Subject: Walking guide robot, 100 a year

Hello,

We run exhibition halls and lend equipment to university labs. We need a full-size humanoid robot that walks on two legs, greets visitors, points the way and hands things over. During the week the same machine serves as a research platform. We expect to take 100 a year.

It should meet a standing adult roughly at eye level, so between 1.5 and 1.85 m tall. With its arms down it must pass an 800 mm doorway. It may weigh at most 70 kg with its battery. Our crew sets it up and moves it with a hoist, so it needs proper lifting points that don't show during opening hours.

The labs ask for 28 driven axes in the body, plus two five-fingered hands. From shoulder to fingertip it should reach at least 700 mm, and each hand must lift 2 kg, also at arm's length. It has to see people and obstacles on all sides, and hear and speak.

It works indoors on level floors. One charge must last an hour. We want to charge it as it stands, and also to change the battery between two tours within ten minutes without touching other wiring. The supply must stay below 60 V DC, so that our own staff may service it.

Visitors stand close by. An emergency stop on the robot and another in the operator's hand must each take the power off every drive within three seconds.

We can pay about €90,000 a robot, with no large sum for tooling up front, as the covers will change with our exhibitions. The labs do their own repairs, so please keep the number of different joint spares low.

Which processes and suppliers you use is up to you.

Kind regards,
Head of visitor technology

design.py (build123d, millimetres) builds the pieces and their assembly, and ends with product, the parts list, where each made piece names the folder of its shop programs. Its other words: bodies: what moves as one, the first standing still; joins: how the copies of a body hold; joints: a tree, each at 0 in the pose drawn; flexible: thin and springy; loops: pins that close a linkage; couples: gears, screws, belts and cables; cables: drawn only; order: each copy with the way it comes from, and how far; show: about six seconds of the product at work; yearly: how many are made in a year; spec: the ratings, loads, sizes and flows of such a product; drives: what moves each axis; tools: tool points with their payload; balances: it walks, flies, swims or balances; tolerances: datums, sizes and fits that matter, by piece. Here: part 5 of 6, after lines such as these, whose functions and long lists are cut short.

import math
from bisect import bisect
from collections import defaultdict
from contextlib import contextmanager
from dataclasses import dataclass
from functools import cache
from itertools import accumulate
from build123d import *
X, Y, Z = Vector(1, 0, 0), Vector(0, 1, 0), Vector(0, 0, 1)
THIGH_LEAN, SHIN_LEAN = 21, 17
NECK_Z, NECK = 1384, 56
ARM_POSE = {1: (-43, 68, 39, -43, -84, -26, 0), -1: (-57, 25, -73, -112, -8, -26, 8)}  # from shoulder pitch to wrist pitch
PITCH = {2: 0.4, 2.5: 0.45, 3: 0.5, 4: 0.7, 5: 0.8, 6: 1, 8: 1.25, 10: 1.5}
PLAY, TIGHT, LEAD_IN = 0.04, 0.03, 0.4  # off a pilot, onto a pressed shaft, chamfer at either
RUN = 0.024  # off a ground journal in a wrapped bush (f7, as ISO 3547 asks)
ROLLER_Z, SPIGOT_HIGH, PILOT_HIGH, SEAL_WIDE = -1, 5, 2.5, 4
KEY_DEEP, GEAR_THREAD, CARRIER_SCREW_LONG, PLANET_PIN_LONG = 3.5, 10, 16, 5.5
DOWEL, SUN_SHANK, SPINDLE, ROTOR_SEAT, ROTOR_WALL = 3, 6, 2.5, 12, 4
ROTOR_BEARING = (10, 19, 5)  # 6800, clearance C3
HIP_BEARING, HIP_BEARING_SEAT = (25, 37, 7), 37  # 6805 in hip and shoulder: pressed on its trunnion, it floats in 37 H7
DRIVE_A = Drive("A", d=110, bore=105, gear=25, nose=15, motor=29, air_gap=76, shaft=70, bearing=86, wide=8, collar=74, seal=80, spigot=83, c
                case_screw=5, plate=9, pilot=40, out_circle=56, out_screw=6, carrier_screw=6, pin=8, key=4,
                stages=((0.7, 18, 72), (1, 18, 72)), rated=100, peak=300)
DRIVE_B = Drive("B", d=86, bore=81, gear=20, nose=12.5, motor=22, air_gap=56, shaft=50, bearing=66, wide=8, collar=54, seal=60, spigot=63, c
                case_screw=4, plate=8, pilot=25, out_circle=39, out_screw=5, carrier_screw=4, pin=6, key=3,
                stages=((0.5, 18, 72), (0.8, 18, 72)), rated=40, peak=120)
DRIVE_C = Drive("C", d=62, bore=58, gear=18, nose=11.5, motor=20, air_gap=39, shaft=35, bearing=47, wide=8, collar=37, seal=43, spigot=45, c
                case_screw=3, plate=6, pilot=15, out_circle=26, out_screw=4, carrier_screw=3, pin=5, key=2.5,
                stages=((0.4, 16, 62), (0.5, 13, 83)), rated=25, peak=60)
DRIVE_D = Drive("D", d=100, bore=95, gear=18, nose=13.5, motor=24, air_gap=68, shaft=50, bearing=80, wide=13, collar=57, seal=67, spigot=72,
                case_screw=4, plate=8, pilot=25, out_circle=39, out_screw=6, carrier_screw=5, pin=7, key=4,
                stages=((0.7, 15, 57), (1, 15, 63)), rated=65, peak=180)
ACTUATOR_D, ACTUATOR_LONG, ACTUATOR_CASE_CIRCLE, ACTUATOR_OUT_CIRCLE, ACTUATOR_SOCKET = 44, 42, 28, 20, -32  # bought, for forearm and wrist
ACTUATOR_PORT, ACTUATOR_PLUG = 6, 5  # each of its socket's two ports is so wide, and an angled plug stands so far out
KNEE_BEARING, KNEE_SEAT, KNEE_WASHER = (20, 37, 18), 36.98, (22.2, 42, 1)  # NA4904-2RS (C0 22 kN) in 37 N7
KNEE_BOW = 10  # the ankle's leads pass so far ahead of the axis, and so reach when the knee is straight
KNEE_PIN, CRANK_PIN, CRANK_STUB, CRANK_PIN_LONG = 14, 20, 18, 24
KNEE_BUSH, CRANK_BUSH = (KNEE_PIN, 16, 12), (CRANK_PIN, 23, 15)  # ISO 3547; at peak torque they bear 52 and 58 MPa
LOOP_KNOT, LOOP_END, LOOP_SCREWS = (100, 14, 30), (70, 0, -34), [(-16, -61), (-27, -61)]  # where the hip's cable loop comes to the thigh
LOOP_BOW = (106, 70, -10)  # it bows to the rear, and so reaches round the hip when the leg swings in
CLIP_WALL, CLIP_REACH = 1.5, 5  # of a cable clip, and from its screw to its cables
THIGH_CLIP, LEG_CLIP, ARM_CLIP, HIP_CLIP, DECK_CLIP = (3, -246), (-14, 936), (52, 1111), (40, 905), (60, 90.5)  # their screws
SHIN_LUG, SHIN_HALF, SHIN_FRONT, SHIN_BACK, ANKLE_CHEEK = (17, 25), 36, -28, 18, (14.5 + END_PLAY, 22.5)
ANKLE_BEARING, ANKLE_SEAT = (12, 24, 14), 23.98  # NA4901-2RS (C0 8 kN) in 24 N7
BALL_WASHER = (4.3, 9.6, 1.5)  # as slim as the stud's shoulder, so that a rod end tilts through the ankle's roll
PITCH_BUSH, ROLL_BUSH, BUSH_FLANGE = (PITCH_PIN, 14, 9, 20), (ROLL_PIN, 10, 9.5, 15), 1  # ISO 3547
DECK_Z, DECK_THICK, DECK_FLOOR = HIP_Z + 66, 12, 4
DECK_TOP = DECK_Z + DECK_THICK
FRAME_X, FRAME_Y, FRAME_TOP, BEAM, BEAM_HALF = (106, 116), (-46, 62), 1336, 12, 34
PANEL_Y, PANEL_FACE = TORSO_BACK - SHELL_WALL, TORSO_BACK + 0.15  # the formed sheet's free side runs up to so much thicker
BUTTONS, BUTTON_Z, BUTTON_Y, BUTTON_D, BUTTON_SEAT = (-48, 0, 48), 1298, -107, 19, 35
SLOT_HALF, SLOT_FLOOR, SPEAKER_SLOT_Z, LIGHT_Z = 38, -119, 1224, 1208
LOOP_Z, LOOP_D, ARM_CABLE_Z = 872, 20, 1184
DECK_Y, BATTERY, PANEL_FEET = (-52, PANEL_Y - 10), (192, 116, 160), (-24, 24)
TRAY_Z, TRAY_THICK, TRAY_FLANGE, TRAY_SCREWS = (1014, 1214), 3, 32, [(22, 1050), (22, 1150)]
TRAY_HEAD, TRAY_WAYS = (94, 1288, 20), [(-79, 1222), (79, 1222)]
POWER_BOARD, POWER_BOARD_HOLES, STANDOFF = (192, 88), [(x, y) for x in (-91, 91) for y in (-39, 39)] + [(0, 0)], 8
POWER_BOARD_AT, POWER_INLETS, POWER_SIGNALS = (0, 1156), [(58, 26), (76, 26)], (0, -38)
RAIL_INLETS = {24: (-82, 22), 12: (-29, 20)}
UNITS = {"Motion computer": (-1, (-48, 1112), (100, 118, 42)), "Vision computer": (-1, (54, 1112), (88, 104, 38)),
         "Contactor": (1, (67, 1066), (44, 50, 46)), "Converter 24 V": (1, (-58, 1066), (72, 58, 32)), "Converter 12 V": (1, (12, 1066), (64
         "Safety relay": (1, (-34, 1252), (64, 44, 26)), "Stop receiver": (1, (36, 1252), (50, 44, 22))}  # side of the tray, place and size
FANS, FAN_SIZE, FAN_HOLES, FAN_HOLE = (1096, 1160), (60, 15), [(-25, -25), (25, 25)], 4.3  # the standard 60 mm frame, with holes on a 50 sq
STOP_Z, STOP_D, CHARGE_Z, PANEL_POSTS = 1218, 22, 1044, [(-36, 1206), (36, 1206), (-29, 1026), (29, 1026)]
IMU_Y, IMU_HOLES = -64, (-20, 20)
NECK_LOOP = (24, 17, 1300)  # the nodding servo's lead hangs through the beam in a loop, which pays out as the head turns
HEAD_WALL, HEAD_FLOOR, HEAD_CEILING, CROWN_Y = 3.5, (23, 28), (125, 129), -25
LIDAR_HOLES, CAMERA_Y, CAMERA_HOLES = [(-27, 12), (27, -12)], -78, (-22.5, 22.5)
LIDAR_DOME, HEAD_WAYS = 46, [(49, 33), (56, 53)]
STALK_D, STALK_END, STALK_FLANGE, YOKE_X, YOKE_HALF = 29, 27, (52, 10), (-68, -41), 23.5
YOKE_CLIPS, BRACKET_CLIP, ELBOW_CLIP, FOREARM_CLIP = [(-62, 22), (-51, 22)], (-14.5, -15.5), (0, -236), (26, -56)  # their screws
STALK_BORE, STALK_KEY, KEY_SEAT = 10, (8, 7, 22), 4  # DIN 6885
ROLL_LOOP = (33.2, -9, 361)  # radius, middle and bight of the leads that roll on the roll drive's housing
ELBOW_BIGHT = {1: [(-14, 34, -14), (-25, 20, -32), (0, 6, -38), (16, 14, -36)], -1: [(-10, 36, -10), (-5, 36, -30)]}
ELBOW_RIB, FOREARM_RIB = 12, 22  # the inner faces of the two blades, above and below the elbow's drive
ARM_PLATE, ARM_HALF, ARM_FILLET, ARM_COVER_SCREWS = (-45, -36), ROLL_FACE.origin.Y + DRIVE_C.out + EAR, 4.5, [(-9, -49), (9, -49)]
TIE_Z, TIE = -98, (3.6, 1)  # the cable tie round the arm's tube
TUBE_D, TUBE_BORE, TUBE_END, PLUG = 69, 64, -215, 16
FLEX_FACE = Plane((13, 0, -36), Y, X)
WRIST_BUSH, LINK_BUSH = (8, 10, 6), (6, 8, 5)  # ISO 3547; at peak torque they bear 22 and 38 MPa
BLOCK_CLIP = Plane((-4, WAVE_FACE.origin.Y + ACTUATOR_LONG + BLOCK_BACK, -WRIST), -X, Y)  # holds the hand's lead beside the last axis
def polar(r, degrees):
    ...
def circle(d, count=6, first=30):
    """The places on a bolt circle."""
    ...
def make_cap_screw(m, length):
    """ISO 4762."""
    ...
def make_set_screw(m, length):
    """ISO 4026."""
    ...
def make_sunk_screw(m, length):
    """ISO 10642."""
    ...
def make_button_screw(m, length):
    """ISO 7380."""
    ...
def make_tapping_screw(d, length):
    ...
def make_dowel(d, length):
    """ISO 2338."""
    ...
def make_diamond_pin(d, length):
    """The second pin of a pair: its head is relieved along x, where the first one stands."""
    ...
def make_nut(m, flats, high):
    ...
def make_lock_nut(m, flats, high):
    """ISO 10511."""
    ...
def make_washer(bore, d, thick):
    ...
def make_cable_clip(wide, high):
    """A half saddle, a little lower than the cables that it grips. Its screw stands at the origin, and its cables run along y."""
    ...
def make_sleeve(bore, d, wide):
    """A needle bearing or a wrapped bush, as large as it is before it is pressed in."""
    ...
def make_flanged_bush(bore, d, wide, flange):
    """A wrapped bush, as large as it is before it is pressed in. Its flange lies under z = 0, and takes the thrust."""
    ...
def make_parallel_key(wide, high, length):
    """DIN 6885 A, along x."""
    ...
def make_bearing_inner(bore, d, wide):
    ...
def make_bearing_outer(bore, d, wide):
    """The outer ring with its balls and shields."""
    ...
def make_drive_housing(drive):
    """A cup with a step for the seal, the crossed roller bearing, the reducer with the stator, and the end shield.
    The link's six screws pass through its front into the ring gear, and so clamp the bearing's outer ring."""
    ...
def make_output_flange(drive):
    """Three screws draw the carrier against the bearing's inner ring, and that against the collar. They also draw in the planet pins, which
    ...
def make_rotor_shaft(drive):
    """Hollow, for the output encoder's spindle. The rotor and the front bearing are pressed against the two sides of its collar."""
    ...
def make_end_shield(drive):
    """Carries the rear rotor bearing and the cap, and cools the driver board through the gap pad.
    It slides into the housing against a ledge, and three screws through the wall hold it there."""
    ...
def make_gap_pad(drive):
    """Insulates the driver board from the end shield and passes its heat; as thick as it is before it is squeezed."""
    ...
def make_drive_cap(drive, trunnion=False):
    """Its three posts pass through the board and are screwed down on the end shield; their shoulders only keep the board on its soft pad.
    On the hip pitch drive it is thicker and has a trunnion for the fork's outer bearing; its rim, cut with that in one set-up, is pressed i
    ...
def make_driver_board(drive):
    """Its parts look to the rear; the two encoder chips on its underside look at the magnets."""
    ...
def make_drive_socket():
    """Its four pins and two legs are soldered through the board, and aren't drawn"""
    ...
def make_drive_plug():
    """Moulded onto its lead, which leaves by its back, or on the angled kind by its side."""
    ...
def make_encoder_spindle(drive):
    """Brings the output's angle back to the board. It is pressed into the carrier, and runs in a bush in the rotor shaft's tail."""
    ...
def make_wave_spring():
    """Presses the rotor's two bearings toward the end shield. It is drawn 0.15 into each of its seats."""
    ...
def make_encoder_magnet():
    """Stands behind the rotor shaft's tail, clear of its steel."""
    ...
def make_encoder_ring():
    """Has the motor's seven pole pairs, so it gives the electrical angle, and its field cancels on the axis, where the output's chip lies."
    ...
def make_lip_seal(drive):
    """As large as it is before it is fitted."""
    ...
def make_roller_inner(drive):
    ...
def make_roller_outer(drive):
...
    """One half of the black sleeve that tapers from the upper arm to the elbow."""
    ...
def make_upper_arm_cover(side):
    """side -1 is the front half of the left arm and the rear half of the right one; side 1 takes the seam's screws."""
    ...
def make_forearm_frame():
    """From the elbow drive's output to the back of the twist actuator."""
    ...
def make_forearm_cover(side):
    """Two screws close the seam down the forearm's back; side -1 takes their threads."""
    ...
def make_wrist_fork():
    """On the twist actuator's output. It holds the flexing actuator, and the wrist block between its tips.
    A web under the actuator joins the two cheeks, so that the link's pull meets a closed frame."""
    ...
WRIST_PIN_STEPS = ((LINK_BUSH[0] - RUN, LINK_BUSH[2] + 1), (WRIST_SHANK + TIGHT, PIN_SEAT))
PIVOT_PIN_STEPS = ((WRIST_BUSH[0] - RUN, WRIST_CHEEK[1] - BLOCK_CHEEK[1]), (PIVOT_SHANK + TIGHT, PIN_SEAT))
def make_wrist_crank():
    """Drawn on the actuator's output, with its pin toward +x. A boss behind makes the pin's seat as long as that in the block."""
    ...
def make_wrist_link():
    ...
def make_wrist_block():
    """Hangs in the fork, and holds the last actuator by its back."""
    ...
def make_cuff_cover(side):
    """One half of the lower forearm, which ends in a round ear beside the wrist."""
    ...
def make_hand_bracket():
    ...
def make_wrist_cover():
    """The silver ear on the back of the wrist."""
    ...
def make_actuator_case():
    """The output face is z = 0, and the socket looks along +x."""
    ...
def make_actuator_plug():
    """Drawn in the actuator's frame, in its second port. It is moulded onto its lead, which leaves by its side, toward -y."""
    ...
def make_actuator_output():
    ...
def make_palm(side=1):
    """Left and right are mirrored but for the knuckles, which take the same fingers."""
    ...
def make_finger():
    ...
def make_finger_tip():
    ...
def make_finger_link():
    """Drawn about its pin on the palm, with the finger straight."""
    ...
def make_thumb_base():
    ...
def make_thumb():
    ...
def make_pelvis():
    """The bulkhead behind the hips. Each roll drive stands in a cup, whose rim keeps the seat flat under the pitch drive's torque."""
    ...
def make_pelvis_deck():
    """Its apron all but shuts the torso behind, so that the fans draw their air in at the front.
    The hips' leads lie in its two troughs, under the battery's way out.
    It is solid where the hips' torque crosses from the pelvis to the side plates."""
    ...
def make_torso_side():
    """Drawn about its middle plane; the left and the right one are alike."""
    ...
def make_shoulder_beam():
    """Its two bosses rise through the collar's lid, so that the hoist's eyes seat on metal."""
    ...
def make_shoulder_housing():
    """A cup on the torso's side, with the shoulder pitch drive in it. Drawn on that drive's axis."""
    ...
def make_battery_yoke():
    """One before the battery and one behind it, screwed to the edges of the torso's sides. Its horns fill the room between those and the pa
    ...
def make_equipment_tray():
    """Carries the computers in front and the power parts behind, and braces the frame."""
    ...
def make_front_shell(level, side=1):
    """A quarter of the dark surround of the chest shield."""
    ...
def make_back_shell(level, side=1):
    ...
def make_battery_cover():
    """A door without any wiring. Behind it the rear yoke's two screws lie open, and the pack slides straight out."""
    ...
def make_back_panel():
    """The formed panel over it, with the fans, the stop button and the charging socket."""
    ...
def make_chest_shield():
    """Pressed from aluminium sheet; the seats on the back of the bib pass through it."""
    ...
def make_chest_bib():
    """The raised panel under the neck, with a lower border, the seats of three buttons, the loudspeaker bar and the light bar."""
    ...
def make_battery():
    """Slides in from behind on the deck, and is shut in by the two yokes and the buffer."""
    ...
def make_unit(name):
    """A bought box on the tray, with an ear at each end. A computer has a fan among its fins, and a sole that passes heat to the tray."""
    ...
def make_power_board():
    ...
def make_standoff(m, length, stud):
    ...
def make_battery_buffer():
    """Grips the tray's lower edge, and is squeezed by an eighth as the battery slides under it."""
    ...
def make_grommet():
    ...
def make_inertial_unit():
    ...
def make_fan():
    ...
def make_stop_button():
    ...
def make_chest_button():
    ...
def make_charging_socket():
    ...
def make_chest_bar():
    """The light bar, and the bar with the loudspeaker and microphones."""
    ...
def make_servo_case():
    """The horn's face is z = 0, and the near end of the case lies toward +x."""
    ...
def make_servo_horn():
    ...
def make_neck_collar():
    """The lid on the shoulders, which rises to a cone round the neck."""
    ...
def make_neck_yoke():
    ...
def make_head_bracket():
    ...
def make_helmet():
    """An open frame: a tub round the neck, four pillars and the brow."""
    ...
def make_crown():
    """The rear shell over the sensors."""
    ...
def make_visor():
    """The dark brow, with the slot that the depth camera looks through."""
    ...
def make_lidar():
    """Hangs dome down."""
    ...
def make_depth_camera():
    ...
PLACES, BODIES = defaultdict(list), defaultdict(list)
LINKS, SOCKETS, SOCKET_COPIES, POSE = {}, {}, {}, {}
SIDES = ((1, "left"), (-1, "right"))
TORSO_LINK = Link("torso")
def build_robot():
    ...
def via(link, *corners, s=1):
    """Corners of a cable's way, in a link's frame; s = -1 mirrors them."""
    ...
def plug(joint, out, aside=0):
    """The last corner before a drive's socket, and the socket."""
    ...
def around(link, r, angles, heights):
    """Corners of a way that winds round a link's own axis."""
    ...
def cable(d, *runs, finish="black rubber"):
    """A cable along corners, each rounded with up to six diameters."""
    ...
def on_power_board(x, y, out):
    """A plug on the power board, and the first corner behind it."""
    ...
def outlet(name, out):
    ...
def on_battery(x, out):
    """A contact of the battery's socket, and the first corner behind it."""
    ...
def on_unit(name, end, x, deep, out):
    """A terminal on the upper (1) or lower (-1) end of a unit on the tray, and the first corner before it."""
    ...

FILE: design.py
def wire_leg(s, side):
    torso, hip, thigh, shin = (LINKS[name] for name in ("torso", f"{side} hip roll", f"{side} hip pitch", f"{side} knee"))
    mouth, end, gap = (111, 0, LOOP_Z + 21), LOOP_END, DECK_Y[1] + 5
    for name, d, y, out in (("ankle", 5, -6, 32), ("knee", 6, 0, 39), ("hip pitch", 6, 6, 46)):
        cable(d, outlet(f"{side} {name}", out), via(torso, (100, out + 13, 1140), (99.5, out + 13, 1030), (103.2, y, 972), (103.2, y, LOOP_Z + 33),
                                                    (mouth[0], y, mouth[2]), s=s))
    cable(LOOP_D, via(torso, mouth, (156, 0, LOOP_Z - 33), s=s), via(hip, LOOP_BOW, s=s), via(thigh, LOOP_KNOT, end, s=s))

    def round_the_battery(k):
        """Down the outside of the frame, and in along the deck's trough."""
        x, y, lane, z = FRAME_X[1] + 2.4, HIP_CLIP[0] + CLIP_REACH + 2.7 + 5.1 * k, DECK_CLIP[1] + CLIP_REACH + 2.7 + 5.1 * k, DECK_Z + DECK_FLOOR + 2.4
        return via(torso, (100, 73 + 8 * k, 1160), (104, 73 + 8 * k, 1046), (x + 4, y + 14, 1016), (x + 1, y, 980), (x, y, 930), (x, y, 880), (x + 1, 66 + 4 * k, 856 + 4 * k),
                   (106, lane - 12, 850), (98, lane - 5, z), (82, lane, z), (50, lane, z), (38 + 6 * k, gap, z), (28 + 6 * k, gap, z), (28 + 6 * k, gap, 820), s=s)

    cable(5, outlet(hip.name, 68), round_the_battery(1), plug(hip.name, 16))
    cable(5, outlet(f"{side} hip yaw", 60), round_the_battery(0), via(torso, (6, gap - 4, 812), (10, 58, 812), s=s),
          via(hip, (-78, 30, 4), s=s), plug(f"{side} hip yaw", 17))  # its sag pays out as the hip rolls
    cable(6, via(thigh, end, (77, 0, -81), s=s), plug(thigh.name, 20))
    cable(6, via(thigh, end, (60, 6, -62), (60, 72, -62), s=s), plug(f"{side} knee crank", 30))
    for level, aside, tail in (("upper", 4.5, [(39, 14, -104), (37, 26, -98), (26, 23, -82.5)]), ("lower", 0, [(40, 12, -112), (39, 26, -130), (36, 30, -240)])):
        cable(4, via(thigh, end, (50, 12 + aside, -72), (49, 64 + aside, -100), (49, 64 + aside, -180), (46, 10.25 + aside, -224),
                     (46, 10.25 + aside, -252), (48.5, 10.25 + aside, -263), (49, aside - KNEE_BOW, -292), s=s),
              via(shin, (48.5, aside - KNEE_BOW, -40), (29, 3.25 + aside, -68), (35.6, 3.25 + aside, -92), *tail, s=s), plug(f"{side} {level} ankle crank", 12))


def wire_wrist(s, side):
    """24 V and CAN, passed on from actuator to actuator and to the hand."""
    cuff, block, hand = (LINKS[f"{side} {name}"] for name in ("forearm twist", "wrist roll", "wrist pitch"))
    socket = 90 - s * POSE[cuff.name]
    bight = socket - s * (30 + (180 - POSE[cuff.name]) / 5)  # it unrolls as the forearm twists
    cable(3.5, plug(cuff.name, 13, 3 * -s)[::-1], via(cuff, (*polar(33, bight), 30)), around(cuff, 32, (bight, 108 - 28 * s), (6, 4)),
          via(cuff, (-10, 30, -10)), plug(block.name, 10, 3))
    leaving = FLEX_FACE.from_local_coords(((ACTUATOR_D + ACTUATOR_PLUG) / 2, -ACTUATOR_PORT, ACTUATOR_SOCKET))
    x, y, _ = BLOCK_CLIP.from_local_coords((-CLIP_REACH - 2, 0, 1.7))
    cable(3.5, via(cuff, leaving, leaving - Z * 14, (-5, 25.5, -86)), plug(hand.name, 16, 3))  # straight down from its angled plug, in one long bow
    cable(3.5, plug(hand.name, 11, -3)[::-1], via(block, (x, y + 1, 11), (x, y, -13), (x, y, -28), (x, 42, -47)),  # the clip keeps the bend at the plug still
          via(hand, (x, 42, -52), (x, 20, -52)))


def wire_arm(s, side):
    torso, yoke, upper, tube, forearm = (LINKS[name] for name in ("torso", *(f"{side} {j}" for j in ("shoulder pitch", "shoulder roll", "arm twist", "elbow"))))
    entry, twist, end = 90 + 90 * s, s * POSE[tube.name], (YOKE_CLIPS[0][0] + 7, YOKE_CLIPS[0][1] - CLIP_REACH - 3.5, -YOKE_HALF - 3.4)

    def loop(aside, more):
        """From the clip through a bight in the flank, which pays out as the arm is raised."""
        x, z = FRAME_X[1] + 3.5, ARM_CLIP[1] - CLIP_REACH - 4 - more
        return via(torso, (x, 108, z), (x, -48 - more, z), (126 + more, -48 - more, 1146), (125 + more, aside - 6, 1162 - more), (140, aside, ARM_CABLE_Z - 2),
                   (180 + more, aside, ARM_CABLE_Z + 8 - more), (208 + more, aside - 14, ARM_CABLE_Z + 36 - more), s=s)

    def past_the_roll(k):
        """Out along the roll drive's housing and back to the clip on the bracket, in a bight that rolls half as far as the arm is raised."""
        (r, middle, bight), half, rolled = ROLL_LOOP, 13.6 + 3.8 * k, POSE[upper.name]

        def wound(link, y, start, stop):
            count = math.ceil(abs(stop - start) / 25)
            return via(link, *((u, y, v) for i in range(count + 1) for u, v in [polar(r + 0.6, start + (stop - start) * i / count)]), s=s)

        (u, v), last, level = polar(r + 2.6, bight + rolled / 2), bight + rolled / 2 - 27, ARM_PLATE[1] + 1.7
        return (via(yoke, (-40, middle + half, end[2]), s=s) + wound(yoke, middle + half, 258, last) + via(yoke, (u, middle + half, v), (u, middle - half, v), s=s)
                + wound(upper, middle - half, last - rolled, 280) + via(upper, *((x, middle - half, level) for x in (-4, -20.5, 1.5 * k - 30)), s=s))

    def down_the_arm(k):
        """Round the tube and back, in a bow that is long enough for the whole twist, and through the tie."""
        start, stop = entry + s * (30 + 7 * k), entry + s * 6 * (k - 1)
        turn, z = (start + stop + twist) / 2 - s * 70, -54 - 4 * k
        return (via(upper, (*polar(38, start), -46)) + around(upper, 38, (start - 12 * s, turn), (z, z - 2))
                + around(upper, 38, (turn - 4 * s, stop + twist), (-89 + 4 * k, -90 + 4 * k))[:-1]
                + via(tube, *((*polar(TUBE_D / 2 + 1.7, stop), TIE_Z + rise) for rise in (8 + 4 * k, -5))))

    cable(5, outlet(f"{side} shoulder", 50), via(torso, (88, 68, 1199), (124, 72, 1192), (124, 40, 1167), (122, 14, 1167), s=s), plug(yoke.name, 45))
    cable(7, outlet(f"{side} arm", 72), loop(-4, 0), via(yoke, (-84, *end[1:]), (-69, end[1], end[2] - 0.2), end, s=s))
    cable(3.5, via(yoke, end, (-31, -2, end[2]), (-36.5, -8, -13), s=s), plug(upper.name, 16))
    cable(3.5, via(yoke, end, s=s), past_the_roll(1), down_the_arm(1), plug(tube.name, 4)[1:])
    cable(3.5, via(yoke, end, s=s), past_the_roll(0), down_the_arm(0), via(tube, (-35, 14, -109), (-38, 4, -128), s=s), via(tube, (-4, -4, -150), (-8, -8, -228)),
          plug(forearm.name, 22))
    elbow = [(8, *polar(36, angle)) for angle in range(-ARM_POSE[s][3] - 10, 0, -28)]
    lane, above, below = (YOKE_CLIPS[1][1] + CLIP_REACH + 2, -YOKE_HALF - 1.9), (ELBOW_RIB - 1.9, ELBOW_CLIP[0] + CLIP_REACH + 2), (FOREARM_RIB - 1.9, FOREARM_CLIP[0] + CLIP_REACH + 2)
    cable(4, outlet(f"{side} wrist", 80), via(torso, (76, 92, 1098), s=s), loop(4, 6), via(yoke, (-80, *lane), (-36, *lane), s=s), past_the_roll(2)[1:], down_the_arm(2),
          via(tube, (-35, -14, -109), (-38, -4, -134), s=s), via(tube, (0, 6, -150), (2, 6, -218), (*above, -228), (*above, -246), (8, 16, -270)),
          via(forearm, *elbow, *ELBOW_BIGHT[s], (*below, -40), (*below, -71), (17, 42, -71), (8, 50, -80)), plug(f"{side} forearm twist", 14, 3 * s))
    wire_wrist(s, side)


def wire_head(torso, neck, head):
    cable(3, outlet("neck", 22), via(torso, (-8, 35, 1150), (-7, 35, 1200), (4, 35, 1296), (28, 24, 1340)), plug(neck.name, 13, 3))
    x, half, low = NECK_LOOP
    cable(3, plug(neck.name, 13, -3)[::-1], via(torso, (x, half, low), (x, -half, low), (x, -half - 1, NECK_Z)), plug(head.name, 16))
    (u, v), (p, q) = HEAD_WAYS
    top = HEAD_CEILING[1]
    for aside, tail in ((-2, [(10, q + 6, top + 18), (10, 32.5, top + 18)]), (2, [(p, -36, top + 14), (38, -38, top + 12), (38, CAMERA_Y + 12.5, top + 12)])):
        cable(3.5, on_unit("Vision computer", 1, 3 * aside - 24, 26, 60), via(torso, (34 + aside, 0, 1320), (27 + aside, 2, 1398)),
              via(head, (34 + aside, 10, -24), (u + aside - 2, v - 2, HEAD_FLOOR[0] - 6), (u + aside, v, HEAD_FLOOR[1] + 8), (p + aside, q, 100), (p + aside, q, top + 16), *tail))

def wire_torso(torso):
    (_, z), face = UNITS["Contactor"][1], TRAY_THICK + UNITS["Contactor"][2][2]
    for (x, y), finish in zip(POWER_INLETS, ("red rubber", "black rubber")):
        cable(6, on_battery(x, 18), via(torso, (x, 84, z - 10), (x, face, z - 10)), finish=finish)
        cable(6, via(torso, (x, face, z + 10), (x, 70, z + 10)), on_power_board(x, y, 57)[::-1], finish=finish)
    cable(4, on_battery(40, 16), via(torso, (40, 82, 1018)), on_unit("Converter 12 V", -1, 24, 12, 19)[::-1])
    cable(4, via(torso, (0, PANEL_FACE - 22, CHARGE_Z), (0, 62, CHARGE_Z), (-70, 70, CHARGE_Z), (-70, 98, 1015), (45, 98, 1015)), on_battery(45, 32)[::-1])
    cable(5, outlet("converter", 42), via(torso, (-32, 54, 1111)), on_unit("Converter 24 V", 1, 26, 16, 16)[::-1])
    cable(6, on_unit("Converter 24 V", -1, -24, 16, 19), via(torso, (-82, 46 + 10, 1018)), on_power_board(*RAIL_INLETS[24], 30)[::-1])
    cable(5, on_unit("Converter 12 V", -1, -24, 12, 17), via(torso, (-12, 46, 1020)), on_power_board(*RAIL_INLETS[12], 32)[::-1])
    (u, z), (v, _) = TRAY_WAYS
    cable(4, outlet("motion", 53), via(torso, (-40, 67, 1186), (u, 60, z - 2.8)), on_unit("Motion computer", 1, u + 48, 37, z - 1173.8)[::-1])
    cable(4, outlet("vision", 53), via(torso, (40, 67, 1186), (v, 60, z)), on_unit("Vision computer", 1, v - 54, 16, z - 1164)[::-1])
    cable(5, on_power_board(*POWER_SIGNALS, 34), via(torso, (-20, 46, 1216), (u - 2.2, 44, z + 1.6)), on_unit("Motion computer", 1, u + 45.8, 30, z - 1169.4)[::-1])
    cable(3, on_unit("Safety relay", -1, -18, 22, 13), via(torso, (u + 2.6, 25, z + 1.6)), on_unit("Motion computer", 1, u + 50.6, 23, z - 1169.4)[::-1])
    cable(4, on_unit("Motion computer", 1, 42, 16, 24), on_unit("Vision computer", 1, -36, 12, 31)[::-1])
    cable(3, via(torso, (0, IMU_Y, DECK_TOP + 16), (0, IMU_Y, 1010)), on_unit("Motion computer", -1, 30, 24, 16)[::-1])
    cable(3, outlet("stop", 28), via(torso, (7, 40, 1150), (7, 28, 1204)), on_unit("Safety relay", -1, 26, 18, 14)[::-1])
    cable(4, on_unit("Safety relay", 1, -22, 14, 30), via(torso, (-56, 66, 1304), (68, 66, 1200), (68, 66, 1106)), on_unit("Contactor", 1, 0, 30, 15)[::-1])
    cable(4, on_unit("Safety relay", 1, 22, 10, 13), on_unit("Stop receiver", 1, -14, 10, 13)[::-1])
    cable(4, via(torso, (0, PANEL_FACE - 34, STOP_Z), (0, 56, STOP_Z), (-84, 76, 1240), (-84, 76, 1288)), on_unit("Safety relay", 1, -10, 14, 14)[::-1])
    for k, z in enumerate(FANS):
        cable(2.5, outlet("fans", 52), via(torso, (42 + 4 * k, 62, 1040), (42 + 4 * k, PANEL_Y - 8, 1020), (42 + 4 * k, PANEL_Y - 8, z + 10), (FAN_SIZE[0] / 2, PANEL_Y - 8, z + 10)))
    on_off = via(torso, (0, 78, BUTTON_Z), (34, 86, 1240), (50, 86, 1200), (50, 86, 1030)) + on_battery(51, 20)[::-1]
    ends = on_unit("Safety relay", 1, 2, 10, BUTTON_Z - 1274)[::-1], on_off, on_unit("Motion computer", 1, 30, 34, 70)[::-1]
    for x, end in zip(BUTTONS, ends):
        cable(3, via(torso, (x, BUTTON_Y + 26, BUTTON_Z), (x, BUTTON_Y + 56, BUTTON_Z)), end)
    for z, x in ((SPEAKER_SLOT_Z, 16), (LIGHT_Z, 6)):
        cable(3, via(torso, (0, SLOT_FLOOR, z), (0, SLOT_FLOOR + 40, z)), on_unit("Vision computer", 1, x, 26, z - 1170)[::-1])


def lay_cables():
    wire_torso(TORSO_LINK)
    wire_head(TORSO_LINK, LINKS["neck yaw"], LINKS["neck pitch"])
    for s, side in SIDES:
        wire_leg(s, side)
        wire_arm(s, side)


# ================================================================ at work: it greets a visitor, steps off, and shows the way
LIMBS = {"arm": ("shoulder pitch", "shoulder roll", "arm twist", "elbow", "forearm twist", "wrist roll", "wrist pitch"),
         "leg": ("hip roll", "hip yaw", "hip pitch", "knee", "ankle pitch", "ankle roll"),
         "hand": ("index finger", "middle finger", "ring finger", "little finger", "thumb swing", "thumb")}
STANDING, LIFTED = (0, 0, -THIGH_LEAN, THIGH_LEAN + SHIN_LEAN, -SHIN_LEAN, 0), (7, 12, -62, 96, -30, -6)
OPEN, FIST = (2, 2, 2, 2, 5, -30), (65, 65, 65, 65, 25, -15)


def stance(seconds, look, **limbs):
    angles = dict(zip(("neck yaw", "neck pitch"), look))
    for name, values in limbs.items():
        side, limb = name.split("_")
        angles.update({f"{side} {joint}": value for joint, value in zip(LIMBS[limb], values)})
    return {"move": {joint: value - POSE[joint] for joint, value in angles.items()}, "seconds": seconds}


def routine():
    steps = [stance(1.3, (-30, 8), right_arm=(-62, 45, 10, -95, 150, 0, 15), left_arm=(-20, 12, -40, -80, 10, 10, 0), right_hand=OPEN),
             stance(0.5, (-30, -6), right_arm=(-62, 45, 40, -85, 150, -10, -18)),
             stance(0.5, (-20, 6), right_arm=(-62, 45, 10, -95, 150, 0, 15)),
             stance(1.2, (0, 0), right_arm=(-35, 10, 0, -60, 90, 0, 0), left_arm=(22, 10, 0, -35, 90, 0, 8), left_leg=LIFTED, left_hand=FIST, right_hand=FIST),
             stance(0.6, (0, 0), right_arm=(-6, 10, 0, -45, 90, 0, 0), left_arm=(-6, 10, 0, -45, 90, 0, 0), left_leg=STANDING),
             stance(0.7, (10, 0), right_arm=(22, 10, 0, -35, 90, 0, 8), left_arm=(-35, 10, 0, -60, 90, 0, 0), right_leg=LIFTED)]
    return steps + [{"move": {joint: 0 for step in steps for joint in step["move"]}, "seconds": 1.3}]


build_robot()
lay_cables()

if __name__ == "__main__":
    assembly = Compound(children=[
        *[at * make_pelvis_deck() for at in PLACES["Pelvis deck"]],  # Pelvis deck
        *[at * make_torso_side() for at in PLACES["Torso side"]],  # Torso side
        *[at * make_shoulder_beam() for at in PLACES["Shoulder beam"]],  # Shoulder beam
        *[at * make_battery_yoke() for at in PLACES["Battery yoke"]],  # Battery yoke
        *[at * make_shoulder_housing() for at in PLACES["Shoulder housing"]],  # Shoulder housing
        *[at * make_neck_yoke() for at in PLACES["Neck yoke"]],  # Neck yoke
        *[at * make_head_bracket() for at in PLACES["Head bracket"]],  # Head bracket
        *[at * make_arm_tube() for at in PLACES["Arm tube"]],  # Arm tube
        *[at * make_equipment_tray() for at in PLACES["Equipment tray"]],  # Equipment tray
        *[at * make_pelvis() for at in PLACES["Pelvis"]],  # Pelvis
        *[at * make_hip_bracket() for at in PLACES["Hip bracket"]],  # Hip bracket
        *[at * make_hip_fork() for at in PLACES["Hip fork"]],  # Hip fork
        *[at * make_hip_cheek() for at in PLACES["Hip cheek"]],  # Hip cheek
        *[at * make_thigh_inner() for at in PLACES["Left inner thigh frame"]],  # Left inner thigh frame
        *[at * make_thigh_inner(-1) for at in PLACES["Right inner thigh frame"]],  # Right inner thigh frame
        *[at * make_thigh_outer() for at in PLACES["Left outer thigh frame"]],  # Left outer thigh frame
        *[at * make_thigh_outer(-1) for at in PLACES["Right outer thigh frame"]],  # Right outer thigh frame
        *[at * make_shin() for at in PLACES["Shin"]],  # Shin
        *[at * make_ankle_crank() for at in PLACES["Ankle crank"]],  # Ankle crank
        *[at * make_ankle_bridge() for at in PLACES["Ankle bridge"]],  # Ankle bridge
        *[at * make_ankle_rod(0) for at in PLACES["Long ankle rod"]],  # Long ankle rod
        *[at * make_ankle_rod(1) for at in PLACES["Short ankle rod"]],  # Short ankle rod
        *[at * make_ankle_clevis() for at in PLACES["Ankle clevis"]],  # Ankle clevis
        *[at * make_foot_plate() for at in PLACES["Foot plate"]],  # Foot plate
        *[at * make_shoulder_stalk() for at in PLACES["Shoulder stalk"]],  # Shoulder stalk
        *[at * make_shoulder_yoke() for at in PLACES["Shoulder yoke"]],  # Shoulder yoke
        *[at * make_yoke_cap() for at in PLACES["Yoke cap"]],  # Yoke cap
        *[at * make_arm_bracket() for at in PLACES["Arm bracket"]],  # Arm bracket
        *[at * make_arm_cheek() for at in PLACES["Arm cheek"]],  # Arm cheek
        *[at * make_elbow_bracket() for at in PLACES["Elbow bracket"]],  # Elbow bracket
        *[at * make_forearm_frame() for at in PLACES["Forearm frame"]],  # Forearm frame
        *[at * make_wrist_fork() for at in PLACES["Wrist fork"]],  # Wrist fork
        *[at * make_wrist_crank() for at in PLACES["Wrist crank"]],  # Wrist crank
        *[at * make_wrist_link() for at in PLACES["Wrist link"]],  # Wrist link
        *[at * make_wrist_block() for at in PLACES["Wrist block"]],  # Wrist block
        *[at * make_hand_bracket() for at in PLACES["Hand bracket"]],  # Hand bracket
        *[at * make_knee_rod() for at in PLACES["Left knee rod"]],  # Left knee rod
        *[at * make_knee_rod(-1) for at in PLACES["Right knee rod"]],  # Right knee rod
        *[at * make_knee_crank() for at in PLACES["Knee crank"]],  # Knee crank
        *[at * make_crank_cheek() for at in PLACES["Crank cheek"]],  # Crank cheek
        *[at * make_knee_axle() for at in PLACES["Knee axle"]],  # Knee axle
        *[at * make_ankle_cross() for at in PLACES["Ankle cross"]],  # Ankle cross
        *[at * make_ankle_pin() for at in PLACES["Ankle pitch pin"]],  # Ankle pitch pin
        *[at * make_stepped_pin(ROLL_PIN_STEPS, 4, centre=True) for at in PLACES["Ankle roll pin"]],  # Ankle roll pin
        *[at * make_stepped_pin(WRIST_PIN_STEPS, 3) for at in PLACES["Wrist pin"]],  # Wrist pin
        *[at * make_stepped_pin(PIVOT_PIN_STEPS, 3) for at in PLACES["Wrist pivot pin"]],  # Wrist pivot pin
        *[at * make_ankle_bar() for at in PLACES["Ankle bar"]],  # Ankle bar
        *[at * make_chest_bib() for at in PLACES["Chest bib"]],  # Chest bib
        *[at * make_thigh_cover() for at in PLACES["Left thigh cover"]],  # Left thigh cover
        *[at * make_thigh_cover(-1) for at in PLACES["Right thigh cover"]],  # Right thigh cover
        *[at * make_upper_arm_cover(-1) for at in PLACES["Upper arm cover A"]],  # Upper arm cover A
        *[at * make_upper_arm_cover(1) for at in PLACES["Upper arm cover B"]],  # Upper arm cover B
        *[at * make_forearm_cover(1) for at in PLACES["Forearm cover A"]],  # Forearm cover A
        *[at * make_forearm_cover(-1) for at in PLACES["Forearm cover B"]],  # Forearm cover B
        *[at * make_cuff_cover(1) for at in PLACES["Cuff cover A"]],  # Cuff cover A
        *[at * make_cuff_cover(-1) for at in PLACES["Cuff cover B"]],  # Cuff cover B
        *[at * make_wrist_cover() for at in PLACES["Wrist cover"]],  # Wrist cover
        *[at * make_chest_shield() for at in PLACES["Chest shield"]],  # Chest shield
        *[at * make_back_panel() for at in PLACES["Back panel"]],  # Back panel
        *[at * make_battery_cover() for at in PLACES["Battery cover"]],  # Battery cover
        *[at * make_front_shell("upper") for at in PLACES["Left upper front shell"]],  # Left upper front shell
        *[at * make_front_shell("upper", -1) for at in PLACES["Right upper front shell"]],  # Right upper front shell
        *[at * make_front_shell("lower") for at in PLACES["Left lower front shell"]],  # Left lower front shell
        *[at * make_front_shell("lower", -1) for at in PLACES["Right lower front shell"]],  # Right lower front shell
        *[at * make_back_shell("upper") for at in PLACES["Left upper back shell"]],  # Left upper back shell
        *[at * make_back_shell("upper", -1) for at in PLACES["Right upper back shell"]],  # Right upper back shell
        *[at * make_back_shell("lower") for at in PLACES["Left lower back shell"]],  # Left lower back shell
        *[at * make_back_shell("lower", -1) for at in PLACES["Right lower back shell"]],  # Right lower back shell
        *[at * make_hip_cover() for at in PLACES["Hip cover"]],  # Hip cover
        *[at * make_loop_holder() for at in PLACES["Left cable grip"]],  # Left cable grip
        *[at * make_loop_holder(-1) for at in PLACES["Right cable grip"]],  # Right cable grip
        *[at * make_foot_shell() for at in PLACES["Foot shell"]],  # Foot shell
        *[at * make_elbow_cover(1) for at in PLACES["Elbow cover A"]],  # Elbow cover A
        *[at * make_elbow_cover(-1) for at in PLACES["Elbow cover B"]],  # Elbow cover B
        *[at * make_neck_collar() for at in PLACES["Neck collar"]],  # Neck collar
        *[at * make_helmet() for at in PLACES["Helmet"]],  # Helmet
        *[at * make_crown() for at in PLACES["Crown"]],  # Crown
        *[at * make_visor() for at in PLACES["Visor window"]],  # Visor window
        *[at * make_sole() for at in PLACES["Sole"]],  # Sole
        *[at * make_drive_housing(DRIVE_A) for at in PLACES["Drive housing A"]],  # Drive housing A
        *[at * make_output_flange(DRIVE_A) for at in PLACES["Output flange A"]],  # Output flange A
        *[at * make_rotor_shaft(DRIVE_A) for at in PLACES["Rotor shaft A"]],  # Rotor shaft A
        *[at * make_end_shield(DRIVE_A) for at in PLACES["End shield A"]],  # End shield A
        *[at * make_drive_cap(DRIVE_A) for at in PLACES["Drive cap A"]],  # Drive cap A
        *[at * make_drive_cap(DRIVE_A, True) for at in PLACES["Hip trunnion cap"]],  # Hip trunnion cap
        *[at * make_driver_board(DRIVE_A) for at in PLACES["Driver board A"]],  # Driver board A
        *[at * make_encoder_spindle(DRIVE_A) for at in PLACES["Encoder spindle A"]],  # Encoder spindle A
        *[at * make_gap_pad(DRIVE_A) for at in PLACES["Gap pad A"]],  # Gap pad A
        *[at * make_lip_seal(DRIVE_A) for at in PLACES["Lip seal A"]],  # Lip seal A
        *[at * make_roller_inner(DRIVE_A) for at in PLACES["Crossed roller bearing A inner ring"]],  # Crossed roller bearing A inner ring
        *[at * make_roller_outer(DRIVE_A) for at in PLACES["Crossed roller bearing A outer ring"]],  # Crossed roller bearing A outer ring
        *[at * make_reducer_case(DRIVE_A) for at in PLACES["Reducer A ring gear"]],  # Reducer A ring gear
        *[at * make_reducer_carrier(DRIVE_A) for at in PLACES["Reducer A carrier"]],  # Reducer A carrier
        *[at * make_sun_gear(DRIVE_A) for at in PLACES["Reducer A sun gear"]],  # Reducer A sun gear
        *[at * make_stator(DRIVE_A) for at in PLACES["Motor A stator"]],  # Motor A stator
        *[at * make_rotor(DRIVE_A) for at in PLACES["Motor A rotor"]],  # Motor A rotor
        *[at * make_drive_housing(DRIVE_B) for at in PLACES["Drive housing B"]],  # Drive housing B
        *[at * make_output_flange(DRIVE_B) for at in PLACES["Output flange B"]],  # Output flange B
        *[at * make_rotor_shaft(DRIVE_B) for at in PLACES["Rotor shaft B"]],  # Rotor shaft B
        *[at * make_end_shield(DRIVE_B) for at in PLACES["End shield B"]],  # End shield B
        *[at * make_drive_cap(DRIVE_B) for at in PLACES["Drive cap B"]],  # Drive cap B
        *[at * make_driver_board(DRIVE_B) for at in PLACES["Driver board B"]],  # Driver board B
        *[at * make_encoder_spindle(DRIVE_B) for at in PLACES["Encoder spindle B"]],  # Encoder spindle B
        *[at * make_gap_pad(DRIVE_B) for at in PLACES["Gap pad B"]],  # Gap pad B
        *[at * make_lip_seal(DRIVE_B) for at in PLACES["Lip seal B"]],  # Lip seal B
        *[at * make_roller_inner(DRIVE_B) for at in PLACES["Crossed roller bearing B inner ring"]],  # Crossed roller bearing B inner ring
        *[at * make_roller_outer(DRIVE_B) for at in PLACES["Crossed roller bearing B outer ring"]],  # Crossed roller bearing B outer ring
        *[at * make_reducer_case(DRIVE_B) for at in PLACES["Reducer B ring gear"]],  # Reducer B ring gear
        *[at * make_reducer_carrier(DRIVE_B) for at in PLACES["Reducer B carrier"]],  # Reducer B carrier
        *[at * make_sun_gear(DRIVE_B) for at in PLACES["Reducer B sun gear"]],  # Reducer B sun gear
        *[at * make_stator(DRIVE_B) for at in PLACES["Motor B stator"]],  # Motor B stator
        *[at * make_rotor(DRIVE_B) for at in PLACES["Motor B rotor"]],  # Motor B rotor
        *[at * make_drive_housing(DRIVE_C) for at in PLACES["Drive housing C"]],  # Drive housing C
        *[at * make_output_flange(DRIVE_C) for at in PLACES["Output flange C"]],  # Output flange C
        *[at * make_rotor_shaft(DRIVE_C) for at in PLACES["Rotor shaft C"]],  # Rotor shaft C
        *[at * make_end_shield(DRIVE_C) for at in PLACES["End shield C"]],  # End shield C
        *[at * make_drive_cap(DRIVE_C) for at in PLACES["Drive cap C"]],  # Drive cap C
        *[at * make_driver_board(DRIVE_C) for at in PLACES["Driver board C"]],  # Driver board C
        *[at * make_encoder_spindle(DRIVE_C) for at in PLACES["Encoder spindle C"]],  # Encoder spindle C
        *[at * make_gap_pad(DRIVE_C) for at in PLACES["Gap pad C"]],  # Gap pad C
        *[at * make_lip_seal(DRIVE_C) for at in PLACES["Lip seal C"]],  # Lip seal C
        *[at * make_roller_inner(DRIVE_C) for at in PLACES["Crossed roller bearing C inner ring"]],  # Crossed roller bearing C inner ring
        *[at * make_roller_outer(DRIVE_C) for at in PLACES["Crossed roller bearing C outer ring"]],  # Crossed roller bearing C outer ring
        *[at * make_reducer_case(DRIVE_C) for at in PLACES["Reducer C ring gear"]],  # Reducer C ring gear
        *[at * make_reducer_carrier(DRIVE_C) for at in PLACES["Reducer C carrier"]],  # Reducer C carrier
        *[at * make_sun_gear(DRIVE_C) for at in PLACES["Reducer C sun gear"]],  # Reducer C sun gear
        *[at * make_stator(DRIVE_C) for at in PLACES["Motor C stator"]],  # Motor C stator
        *[at * make_rotor(DRIVE_C) for at in PLACES["Motor C rotor"]],  # Motor C rotor
        *[at * make_drive_housing(DRIVE_D) for at in PLACES["Drive housing D"]],  # Drive housing D
        *[at * make_output_flange(DRIVE_D) for at in PLACES["Output flange D"]],  # Output flange D
        *[at * make_rotor_shaft(DRIVE_D) for at in PLACES["Rotor shaft D"]],  # Rotor shaft D
        *[at * make_end_shield(DRIVE_D) for at in PLACES["End shield D"]],  # End shield D
        *[at * make_drive_cap(DRIVE_D) for at in PLACES["Drive cap D"]],  # Drive cap D
        *[at * make_driver_board(DRIVE_D) for at in PLACES["Driver board D"]],  # Driver board D
        *[at * make_encoder_spindle(DRIVE_D) for at in PLACES["Encoder spindle D"]],  # Encoder spindle D
        *[at * make_gap_pad(DRIVE_D) for at in PLACES["Gap pad D"]],  # Gap pad D
        *[at * make_lip_seal(DRIVE_D) for at in PLACES["Lip seal D"]],  # Lip seal D
        *[at * make_roller_inner(DRIVE_D) for at in PLACES["Crossed roller bearing D inner ring"]],  # Crossed roller bearing D inner ring
        *[at * make_roller_outer(DRIVE_D) for at in PLACES["Crossed roller bearing D outer ring"]],  # Crossed roller bearing D outer ring
        *[at * make_reducer_case(DRIVE_D) for at in PLACES["Reducer D ring gear"]],  # Reducer D ring gear
        *[at * make_reducer_carrier(DRIVE_D) for at in PLACES["Reducer D carrier"]],  # Reducer D carrier
        *[at * make_sun_gear(DRIVE_D) for at in PLACES["Reducer D sun gear"]],  # Reducer D sun gear
        *[at * make_stator(DRIVE_D) for at in PLACES["Motor D stator"]],  # Motor D stator
        *[at * make_rotor(DRIVE_D) for at in PLACES["Motor D rotor"]],  # Motor D rotor
        *[at * make_drive_socket() for at in PLACES["Drive socket"]],  # Drive socket
        *[at * make_drive_plug() for at in PLACES["Drive plug"]],  # Drive plug
        *[at * make_drive_plug() for at in PLACES["Angled drive plug"]],  # Angled drive plug
        *[at * make_actuator_plug() for at in PLACES["Angled actuator plug"]],  # Angled actuator plug
        *[at * make_encoder_ring() for at in PLACES["Motor encoder ring"]],  # Motor encoder ring
        *[at * make_encoder_magnet() for at in PLACES["Output encoder magnet"]],  # Output encoder magnet
        *[at * make_sleeve(SPINDLE + PLAY, SUN_SHANK, 4) for at in PLACES["Spindle bush"]],  # Spindle bush
        *[at * make_wave_spring() for at in PLACES["Wave spring"]],  # Wave spring
        *[at * make_bearing_inner(*ROTOR_BEARING) for at in PLACES["Rotor bearing inner ring"]],  # Rotor bearing inner ring
        *[at * make_bearing_outer(*ROTOR_BEARING) for at in PLACES["Rotor bearing outer ring"]],  # Rotor bearing outer ring
        *[at * make_bearing_inner(*HIP_BEARING) for at in PLACES["Hip bearing inner ring"]],  # Hip bearing inner ring
        *[at * make_bearing_outer(*HIP_BEARING) for at in PLACES["Hip bearing outer ring"]],  # Hip bearing outer ring
        *[at * make_bearing_inner(*KNEE_BEARING) for at in PLACES["Knee bearing inner ring"]],  # Knee bearing inner ring
        *[at * make_bearing_outer(*KNEE_BEARING) for at in PLACES["Knee bearing outer ring"]],  # Knee bearing outer ring
        *[at * make_bearing_inner(*ANKLE_BEARING) for at in PLACES["Ankle bearing inner ring"]],  # Ankle bearing inner ring
        *[at * make_bearing_outer(*ANKLE_BEARING) for at in PLACES["Ankle bearing outer ring"]],  # Ankle bearing outer ring
        *[at * make_sleeve(*KNEE_BUSH) for at in PLACES["Knee bush"]],  # Knee bush
        *[at * make_sleeve(*CRANK_BUSH) for at in PLACES["Crank bush"]],  # Crank bush
        *[at * make_washer(*KNEE_WASHER) for at in PLACES["Knee thrust washer"]],  # Knee thrust washer
        *[at * make_cable_clip(9, 3.5) for at in PLACES["Thigh cable clip"]],  # Thigh cable clip
        *[at * make_cable_clip(18, 5.5) for at in PLACES["Leg cable clip"]],  # Leg cable clip
        *[at * make_cable_clip(12, 6.5) for at in PLACES["Arm cable clip"]],  # Arm cable clip
        *[at * make_cable_clip(10.5, 4.5) for at in PLACES["Hip cable clip"]],  # Hip cable clip
        *[at * make_cable_clip(7, 6.5) for at in PLACES["Loop cable clip"]],  # Loop cable clip
        *[at * make_cable_clip(11.5, 3.2) for at in PLACES["Bracket cable clip"]],  # Bracket cable clip
        *[at * make_cable_clip(4, 3.5) for at in PLACES["Wrist cable clip"]],  # Wrist cable clip
        *[at * make_cable_tie() for at in PLACES["Cable tie"]],  # Cable tie
        *[at * make_battery_buffer() for at in PLACES["Battery buffer"]],  # Battery buffer
        *[at * make_flanged_bush(*PITCH_BUSH) for at in PLACES["Ankle pitch bush"]],  # Ankle pitch bush
        *[at * make_flanged_bush(*ROLL_BUSH) for at in PLACES["Ankle roll bush"]],  # Ankle roll bush
        *[at * make_sleeve(*WRIST_BUSH) for at in PLACES["Wrist bush"]],  # Wrist bush
        *[at * make_sleeve(*LINK_BUSH) for at in PLACES["Link bush"]],  # Link bush
        *[at * make_dowel(KNEE_PIN - RUN, 2 * SHIN_LUG[1]) for at in PLACES["Knee pin"]],  # Knee pin
        *[at * make_parallel_key(*STALK_KEY) for at in PLACES["Shoulder key"]],  # Shoulder key
        *[at * make_rod_end() for at in PLACES["Rod end"]],  # Rod end
        *[at * make_washer(*BALL_WASHER) for at in PLACES["Rod end washer"]],  # Rod end washer
        *[at * make_rod_end_ball() for at in PLACES["Rod end ball"]],  # Rod end ball
        *[at * make_actuator_case() for at in PLACES["Wrist actuator case"]],  # Wrist actuator case
        *[at * make_actuator_output() for at in PLACES["Wrist actuator output"]],  # Wrist actuator output
        *[at * make_servo_case() for at in PLACES["Neck servo case"]],  # Neck servo case
        *[at * make_servo_horn() for at in PLACES["Neck servo output"]],  # Neck servo output
        *[at * make_palm() for at in PLACES["Left palm"]],  # Left palm
        *[at * make_palm(-1) for at in PLACES["Right palm"]],  # Right palm
        *[at * make_finger() for at in PLACES["Finger"]],  # Finger
        *[at * make_finger_tip() for at in PLACES["Finger tip"]],  # Finger tip
        *[at * make_finger_link() for at in PLACES["Finger link"]],  # Finger link
        *[at * make_thumb_base() for at in PLACES["Thumb base"]],  # Thumb base
        *[at * make_thumb() for at in PLACES["Thumb"]],  # Thumb
        *[at * make_battery() for at in PLACES["Battery"]],  # Battery
        *[at * make_unit("Motion computer") for at in PLACES["Motion computer"]],  # Motion computer
        *[at * make_unit("Vision computer") for at in PLACES["Vision computer"]],  # Vision computer
        *[at * make_unit("Contactor") for at in PLACES["Contactor"]],  # Contactor
        *[at * make_unit("Converter 24 V") for at in PLACES["Converter 24 V"]],  # Converter 24 V
        *[at * make_unit("Converter 12 V") for at in PLACES["Converter 12 V"]],  # Converter 12 V
        *[at * make_unit("Safety relay") for at in PLACES["Safety relay"]],  # Safety relay
        *[at * make_unit("Stop receiver") for at in PLACES["Stop receiver"]],  # Stop receiver
        *[at * make_power_board() for at in PLACES["Power board"]],  # Power board
        *[at * make_standoff(3, STANDOFF, 3) for at in PLACES["Standoff"]],  # Standoff
        *[at * make_standoff(4, PANEL_Y - TRAY_THICK, 8) for at in PLACES["Long panel standoff"]],  # Long panel standoff
        *[at * make_standoff(4, PANEL_Y - DECK_Y[1], 8) for at in PLACES["Short panel standoff"]],  # Short panel standoff
        *[at * make_inertial_unit() for at in PLACES["Inertial unit"]],  # Inertial unit
        *[at * make_grommet() for at in PLACES["Grommet"]],  # Grommet
        *[at * make_fan() for at in PLACES["Fan"]],  # Fan
        *[at * make_stop_button() for at in PLACES["Emergency stop button"]],  # Emergency stop button
        *[at * make_nut(STOP_D, 27, 4) for at in PLACES["Stop button nut"]],  # Stop button nut
        *[at * make_chest_button() for at in PLACES["Chest button"]],  # Chest button
        *[at * make_nut(BUTTON_D, 22, 3) for at in PLACES["Button nut"]],  # Button nut
        *[at * make_charging_socket() for at in PLACES["Charging socket"]],  # Charging socket
        *[at * make_chest_bar() for at in PLACES["Speaker bar"]],  # Speaker bar
        *[at * make_chest_bar() for at in PLACES["Light bar"]],  # Light bar
        *[at * make_lidar() for at in PLACES["Lidar"]],  # Lidar
        *[at * make_depth_camera() for at in PLACES["Depth camera"]],  # Depth camera
        *[at * make_cap_screw(2.5, 5) for at in PLACES["Cap screw M2.5x5"]],  # Cap screw M2.5x5
        *[at * make_cap_screw(2.5, 8) for at in PLACES["Cap screw M2.5x8"]],  # Cap screw M2.5x8

        *[at * make_cap_screw(2.5, 16) for at in PLACES["Cap screw M2.5x16"]],  # Cap screw M2.5x16
        *[at * make_cap_screw(3, 6) for at in PLACES["Cap screw M3x6"]],  # Cap screw M3x6
        *[at * make_cap_screw(3, 8) for at in PLACES["Cap screw M3x8"]],  # Cap screw M3x8
        *[at * make_cap_screw(3, 10) for at in PLACES["Cap screw M3x10"]],  # Cap screw M3x10
        *[at * make_cap_screw(3, 14) for at in PLACES["Cap screw M3x14"]],  # Cap screw M3x14
        *[at * make_cap_screw(3, 16) for at in PLACES["Cap screw M3x16"]],  # Cap screw M3x16
        *[at * make_cap_screw(4, 8) for at in PLACES["Cap screw M4x8"]],  # Cap screw M4x8
        *[at * make_cap_screw(4, 10) for at in PLACES["Cap screw M4x10"]],  # Cap screw M4x10
        *[at * make_cap_screw(4, 12) for at in PLACES["Cap screw M4x12"]],  # Cap screw M4x12
        *[at * make_cap_screw(4, 14) for at in PLACES["Cap screw M4x14"]],  # Cap screw M4x14
        *[at * make_cap_screw(4, 16) for at in PLACES["Cap screw M4x16"]],  # Cap screw M4x16
        *[at * make_cap_screw(4, 20) for at in PLACES["Cap screw M4x20"]],  # Cap screw M4x20
        *[at * make_cap_screw(4, 25) for at in PLACES["Cap screw M4x25"]],  # Cap screw M4x25
        *[at * make_cap_screw(5, 14) for at in PLACES["Cap screw M5x14"]],  # Cap screw M5x14
        *[at * make_cap_screw(5, 16) for at in PLACES["Cap screw M5x16"]],  # Cap screw M5x16
        *[at * make_cap_screw(5, 20) for at in PLACES["Cap screw M5x20"]],  # Cap screw M5x20
        *[at * make_cap_screw(5, 25) for at in PLACES["Cap screw M5x25"]],  # Cap screw M5x25
        *[at * make_cap_screw(6, 16) for at in PLACES["Cap screw M6x16"]],  # Cap screw M6x16
        *[at * make_cap_screw(6, 35) for at in PLACES["Cap screw M6x35"]],  # Cap screw M6x35
        *[at * make_cap_screw(6, 40) for at in PLACES["Cap screw M6x40"]],  # Cap screw M6x40
        *[at * make_sunk_screw(2, 6) for at in PLACES["Countersunk screw M2x6"]],  # Countersunk screw M2x6
        *[at * make_sunk_screw(3, 10) for at in PLACES["Countersunk screw M3x10"]],  # Countersunk screw M3x10
        *[at * make_sunk_screw(3, 12) for at in PLACES["Countersunk screw M3x12"]],  # Countersunk screw M3x12
        *[at * make_sunk_screw(3, 14) for at in PLACES["Countersunk screw M3x14"]],  # Countersunk screw M3x14
        *[at * make_sunk_screw(5, 16) for at in PLACES["Countersunk screw M5x16"]],  # Countersunk screw M5x16
        *[at * make_sunk_screw(6, 20) for at in PLACES["Countersunk screw M6x20"]],  # Countersunk screw M6x20
        *[at * make_button_screw(3, 8) for at in PLACES["Button screw M3x8"]],  # Button screw M3x8
        *[at * make_button_screw(4, 8) for at in PLACES["Button screw M4x8"]],  # Button screw M4x8
        *[at * make_button_screw(4, 25) for at in PLACES["Button screw M4x25"]],  # Button screw M4x25
        *[at * make_button_screw(5, 10) for at in PLACES["Button screw M5x10"]],  # Button screw M5x10
        *[at * make_set_screw(3, 5) for at in PLACES["Set screw M3x5"]],  # Set screw M3x5
        *[at * make_set_screw(4, 4) for at in PLACES["Set screw M4x4"]],  # Set screw M4x4
        *[at * make_tapping_screw(2.2, 9.5) for at in PLACES["Tapping screw 2.2x9.5"]],  # Tapping screw 2.2x9.5
        *[at * make_tapping_screw(2.9, 9.5) for at in PLACES["Tapping screw 2.9x9.5"]],  # Tapping screw 2.9x9.5
        *[at * make_dowel(2.5, 12) for at in PLACES["Dowel 2.5x12"]],  # Dowel 2.5x12
        *[at * make_dowel(3, 12) for at in PLACES["Dowel 3x12"]],  # Dowel 3x12
        *[at * make_dowel(3, 8) for at in PLACES["Dowel 3x8"]],  # Dowel 3x8
        *[at * make_dowel(4, 12) for at in PLACES["Dowel 4x12"]],  # Dowel 4x12
        *[at * make_dowel(6, 12) for at in PLACES["Dowel 6x12"]],  # Dowel 6x12
        *[at * make_diamond_pin(3, 8) for at in PLACES["Diamond pin 3x8"]],  # Diamond pin 3x8
        *[at * make_diamond_pin(4, 10) for at in PLACES["Diamond pin 4x10"]],  # Diamond pin 4x10
        *[at * make_diamond_pin(4, 12) for at in PLACES["Diamond pin 4x12"]],  # Diamond pin 4x12
        *[at * make_diamond_pin(6, 12) for at in PLACES["Diamond pin 6x12"]],  # Diamond pin 6x12
        *[at * make_nut(4, 7, 3.2) for at in PLACES["Nut M4"]],  # Nut M4
        *[at * make_lock_nut(4, 7, 5) for at in PLACES["Lock nut M4"]],  # Lock nut M4
        *[at * make_washer(3.2, 7, 0.5) for at in PLACES["Washer M3"]],  # Washer M3
        *[at * make_nut(8, 13, 4) for at in PLACES["Jam nut M8"]],  # Jam nut M8
    ])

AL6061, AL7075, STEEL, GEAR_STEEL, NYLON = "aluminium 6061-T6", "aluminium 7075-T6", "alloy steel 42CrMo4", "case-hardening steel 16MnCr5", "PA12"
BLACK, DARK, SILVER, CHAMPAGNE, GLOVE = "#1b1b20 anodised", "#17191f paint", "#d9d6d0 paint", "#d2b48e paint", "#38363a plastic"
ACTUATOR = "planetary servo actuator 44 x 42, 36:1, 24 V, 6 N m rated, 16 N m peak, with driver and two encoders"
SERVO = "bus servo 28.5 x 46.5 x 34, 24 V, 4 N m, with encoder"
HAND = "five-finger robot hand, 24 V, six lead screw servo actuators with encoders"


def made(folder, material, finish, **more):
    return {"folder": folder, "material": material, "finish": finish, **more}


def bought(name, grams, finish="steel", material="bearing steel 100Cr6", threads=None):
    return {"bought": name, "grams": grams, "finish": finish, **({"material": material} if material else {}), **({"threads": threads} if threads else {})}


def thread(d, at, start, end, male=False, pitch=None):
    return {"male": male, "d": d, "pitch": pitch or PITCH[d], "from": [*at, start], "to": [*at, end]}


def drive_pieces(drive, finish, torque, power, grams):
    """What belongs to one size of drive. torque: the reducer's ratings; power: the motor's; grams: of the parts of bearing, reducer and motor."""
    n, top = drive.size, drive.gear_z
    inner, outer, gear, carrier, sun, stator, rotor = grams
    bearing = f"crossed roller bearing {drive.shaft} x {drive.bearing} x {drive.wide}"
    stages = " and ".join(f"module {module} with sun {sun_teeth} and ring {teeth}" for module, sun_teeth, teeth in drive.stages)
    reducer = f"two-stage planetary reducer {drive.ratio:g}:1, {drive.bore} x {drive.gear + drive.nose:g}, {torque}, {stages}"
    motor = f"frameless brushless motor {drive.bore} x {drive.motor}, 60 V {power}"
    own = (("Drive housing", AL7075, finish), ("Output flange", AL7075, "aluminium"), ("Rotor shaft", STEEL, "blackened steel"), ("End shield", AL6061, BLACK),
           ("Drive cap", AL6061, BLACK), ("Driver board", "FR4", "green plastic"), ("Gap pad", "silicone", "grey rubber"))
    return {
        **{f"{name} {n}": made(f"{name} {n}".lower().replace(" ", "_"), material, look) for name, material, look in own},
        f"Encoder spindle {n}": bought(f"ground stainless steel shaft {SPINDLE} x {top - drive.tail_z}", 2, material="stainless steel 304"),
        f"Lip seal {n}": bought(f"shaft lip seal {drive.collar} x {drive.seal} x {SEAL_WIDE}", 4, "black rubber", "rubber NBR"),
        f"Crossed roller bearing {n} inner ring": bought(bearing, inner),
        f"Crossed roller bearing {n} outer ring": bought(bearing, outer),
        f"Reducer {n} ring gear": bought(reducer, gear, material=GEAR_STEEL, threads=[thread(drive.case_screw, at, top, top - GEAR_THREAD) for at in circle(drive.case_circle)]),
        f"Reducer {n} carrier": bought(reducer, carrier, material=GEAR_STEEL, threads=[thread(drive.carrier_screw, at, top, top - GEAR_THREAD) for at in drive.carrier_screws]),
        f"Reducer {n} sun gear": bought(reducer, sun, material=GEAR_STEEL),
        f"Motor {n} stator": bought(motor, stator, "copper", None),
        f"Motor {n} rotor": bought(motor, rotor, "steel", None),
    }


product = {
    "name": "Full-size bipedal humanoid robot",
    "yearly": 100,
    # Motors, reducers, crossed roller bearings, seals, wrist actuators, hands, battery and the units on the tray have the
    # sizes and ratings of their class, not of one catalogue, and are ordered to them
    "pieces": {
        "Pelvis deck": made("pelvis_deck", AL7075, BLACK),
        "Torso side": made("torso_side", AL6061, BLACK),
        "Shoulder beam": made("shoulder_beam", AL6061, BLACK),
        "Battery yoke": made("battery_yoke", AL6061, BLACK),
        "Shoulder housing": made("shoulder_housing", AL6061, BLACK),
        "Neck yoke": made("neck_yoke", AL6061, BLACK),
        "Head bracket": made("head_bracket", AL6061, BLACK),
        "Arm tube": made("arm_tube", AL6061, BLACK),
        "Equipment tray": made("equipment_tray", "aluminium 5052-H32", "aluminium"),
        "Pelvis": made("pelvis", AL7075, BLACK),
        "Hip bracket": made("hip_bracket", AL7075, BLACK),
        "Hip fork": made("hip_fork", AL7075, BLACK),
        "Hip cheek": made("hip_cheek", AL7075, BLACK),
        "Left inner thigh frame": made("left_inner_thigh_frame", AL7075, BLACK),
        "Right inner thigh frame": made("right_inner_thigh_frame", AL7075, BLACK),
        "Left outer thigh frame": made("left_outer_thigh_frame", AL7075, BLACK),
        "Right outer thigh frame": made("right_outer_thigh_frame", AL7075, BLACK),
        "Shin": made("shin", AL7075, BLACK),
        "Ankle crank": made("ankle_crank", STEEL, "blackened steel"),
        "Ankle bridge": made("ankle_bridge", AL7075, BLACK),
        "Long ankle rod": made("long_ankle_rod", AL7075, BLACK),
        "Short ankle rod": made("short_ankle_rod", AL7075, BLACK),
        "Ankle clevis": made("ankle_clevis", AL7075, BLACK),
        "Foot plate": made("foot_plate", AL7075, BLACK),
        "Shoulder stalk": made("shoulder_stalk", AL7075, BLACK),
        "Shoulder yoke": made("shoulder_yoke", AL7075, BLACK),
        "Yoke cap": made("yoke_cap", AL7075, BLACK),
        "Arm bracket": made("arm_bracket", AL7075, BLACK),
        "Arm cheek": made("arm_cheek", AL7075, BLACK),
        "Elbow bracket": made("elbow_bracket", AL7075, BLACK),
        "Forearm frame": made("forearm_frame", AL7075, BLACK),
        "Wrist fork": made("wrist_fork", AL7075, BLACK),
        "Wrist crank": made("wrist_crank", AL7075, BLACK),
        "Wrist link": made("wrist_link", AL7075, BLACK),
        "Wrist block": made("wrist_block", AL7075, BLACK),
        "Hand bracket": made("hand_bracket", AL7075, BLACK),
        "Left knee rod": made("left_knee_rod", AL7075, "aluminium"),
        "Right knee rod": made("right_knee_rod", AL7075, "aluminium"),
        "Knee crank": made("knee_crank", STEEL, "blackened steel"),
        "Crank cheek": made("crank_cheek", AL7075, "aluminium"),
        "Knee axle": made("knee_axle", STEEL, "blackened steel"),
        "Ankle cross": made("ankle_cross", STEEL, "blackened steel"),
        "Ankle pitch pin": made("ankle_pitch_pin", STEEL, "blackened steel"),
        "Ankle roll pin": made("ankle_roll_pin", STEEL, "blackened steel"),
        "Wrist pin": made("wrist_pin", STEEL, "blackened steel"),
        "Wrist pivot pin": made("wrist_pivot_pin", STEEL, "blackened steel"),
        "Ankle bar": made("ankle_bar", STEEL, "nickel"),
        "Chest bib": made("chest_bib", NYLON, CHAMPAGNE),
        "Left thigh cover": made("left_thigh_cover", NYLON, CHAMPAGNE),
        "Right thigh cover": made("right_thigh_cover", NYLON, CHAMPAGNE),
        "Upper arm cover A": made("upper_arm_cover_a", NYLON, SILVER),
        "Upper arm cover B": made("upper_arm_cover_b", NYLON, SILVER),
        "Forearm cover A": made("forearm_cover_a", NYLON, SILVER),
        "Forearm cover B": made("forearm_cover_b", NYLON, SILVER),
        "Cuff cover A": made("cuff_cover_a", NYLON, SILVER),
        "Cuff cover B": made("cuff_cover_b", NYLON, SILVER),
        "Wrist cover": made("wrist_cover", NYLON, SILVER),
        "Chest shield": made("chest_shield", "aluminium 5052-H32", CHAMPAGNE),
        "Back panel": made("back_panel", "ABS", DARK),
        "Battery cover": made("battery_cover", NYLON, DARK),
        "Left upper front shell": made("left_upper_front_shell", NYLON, DARK),
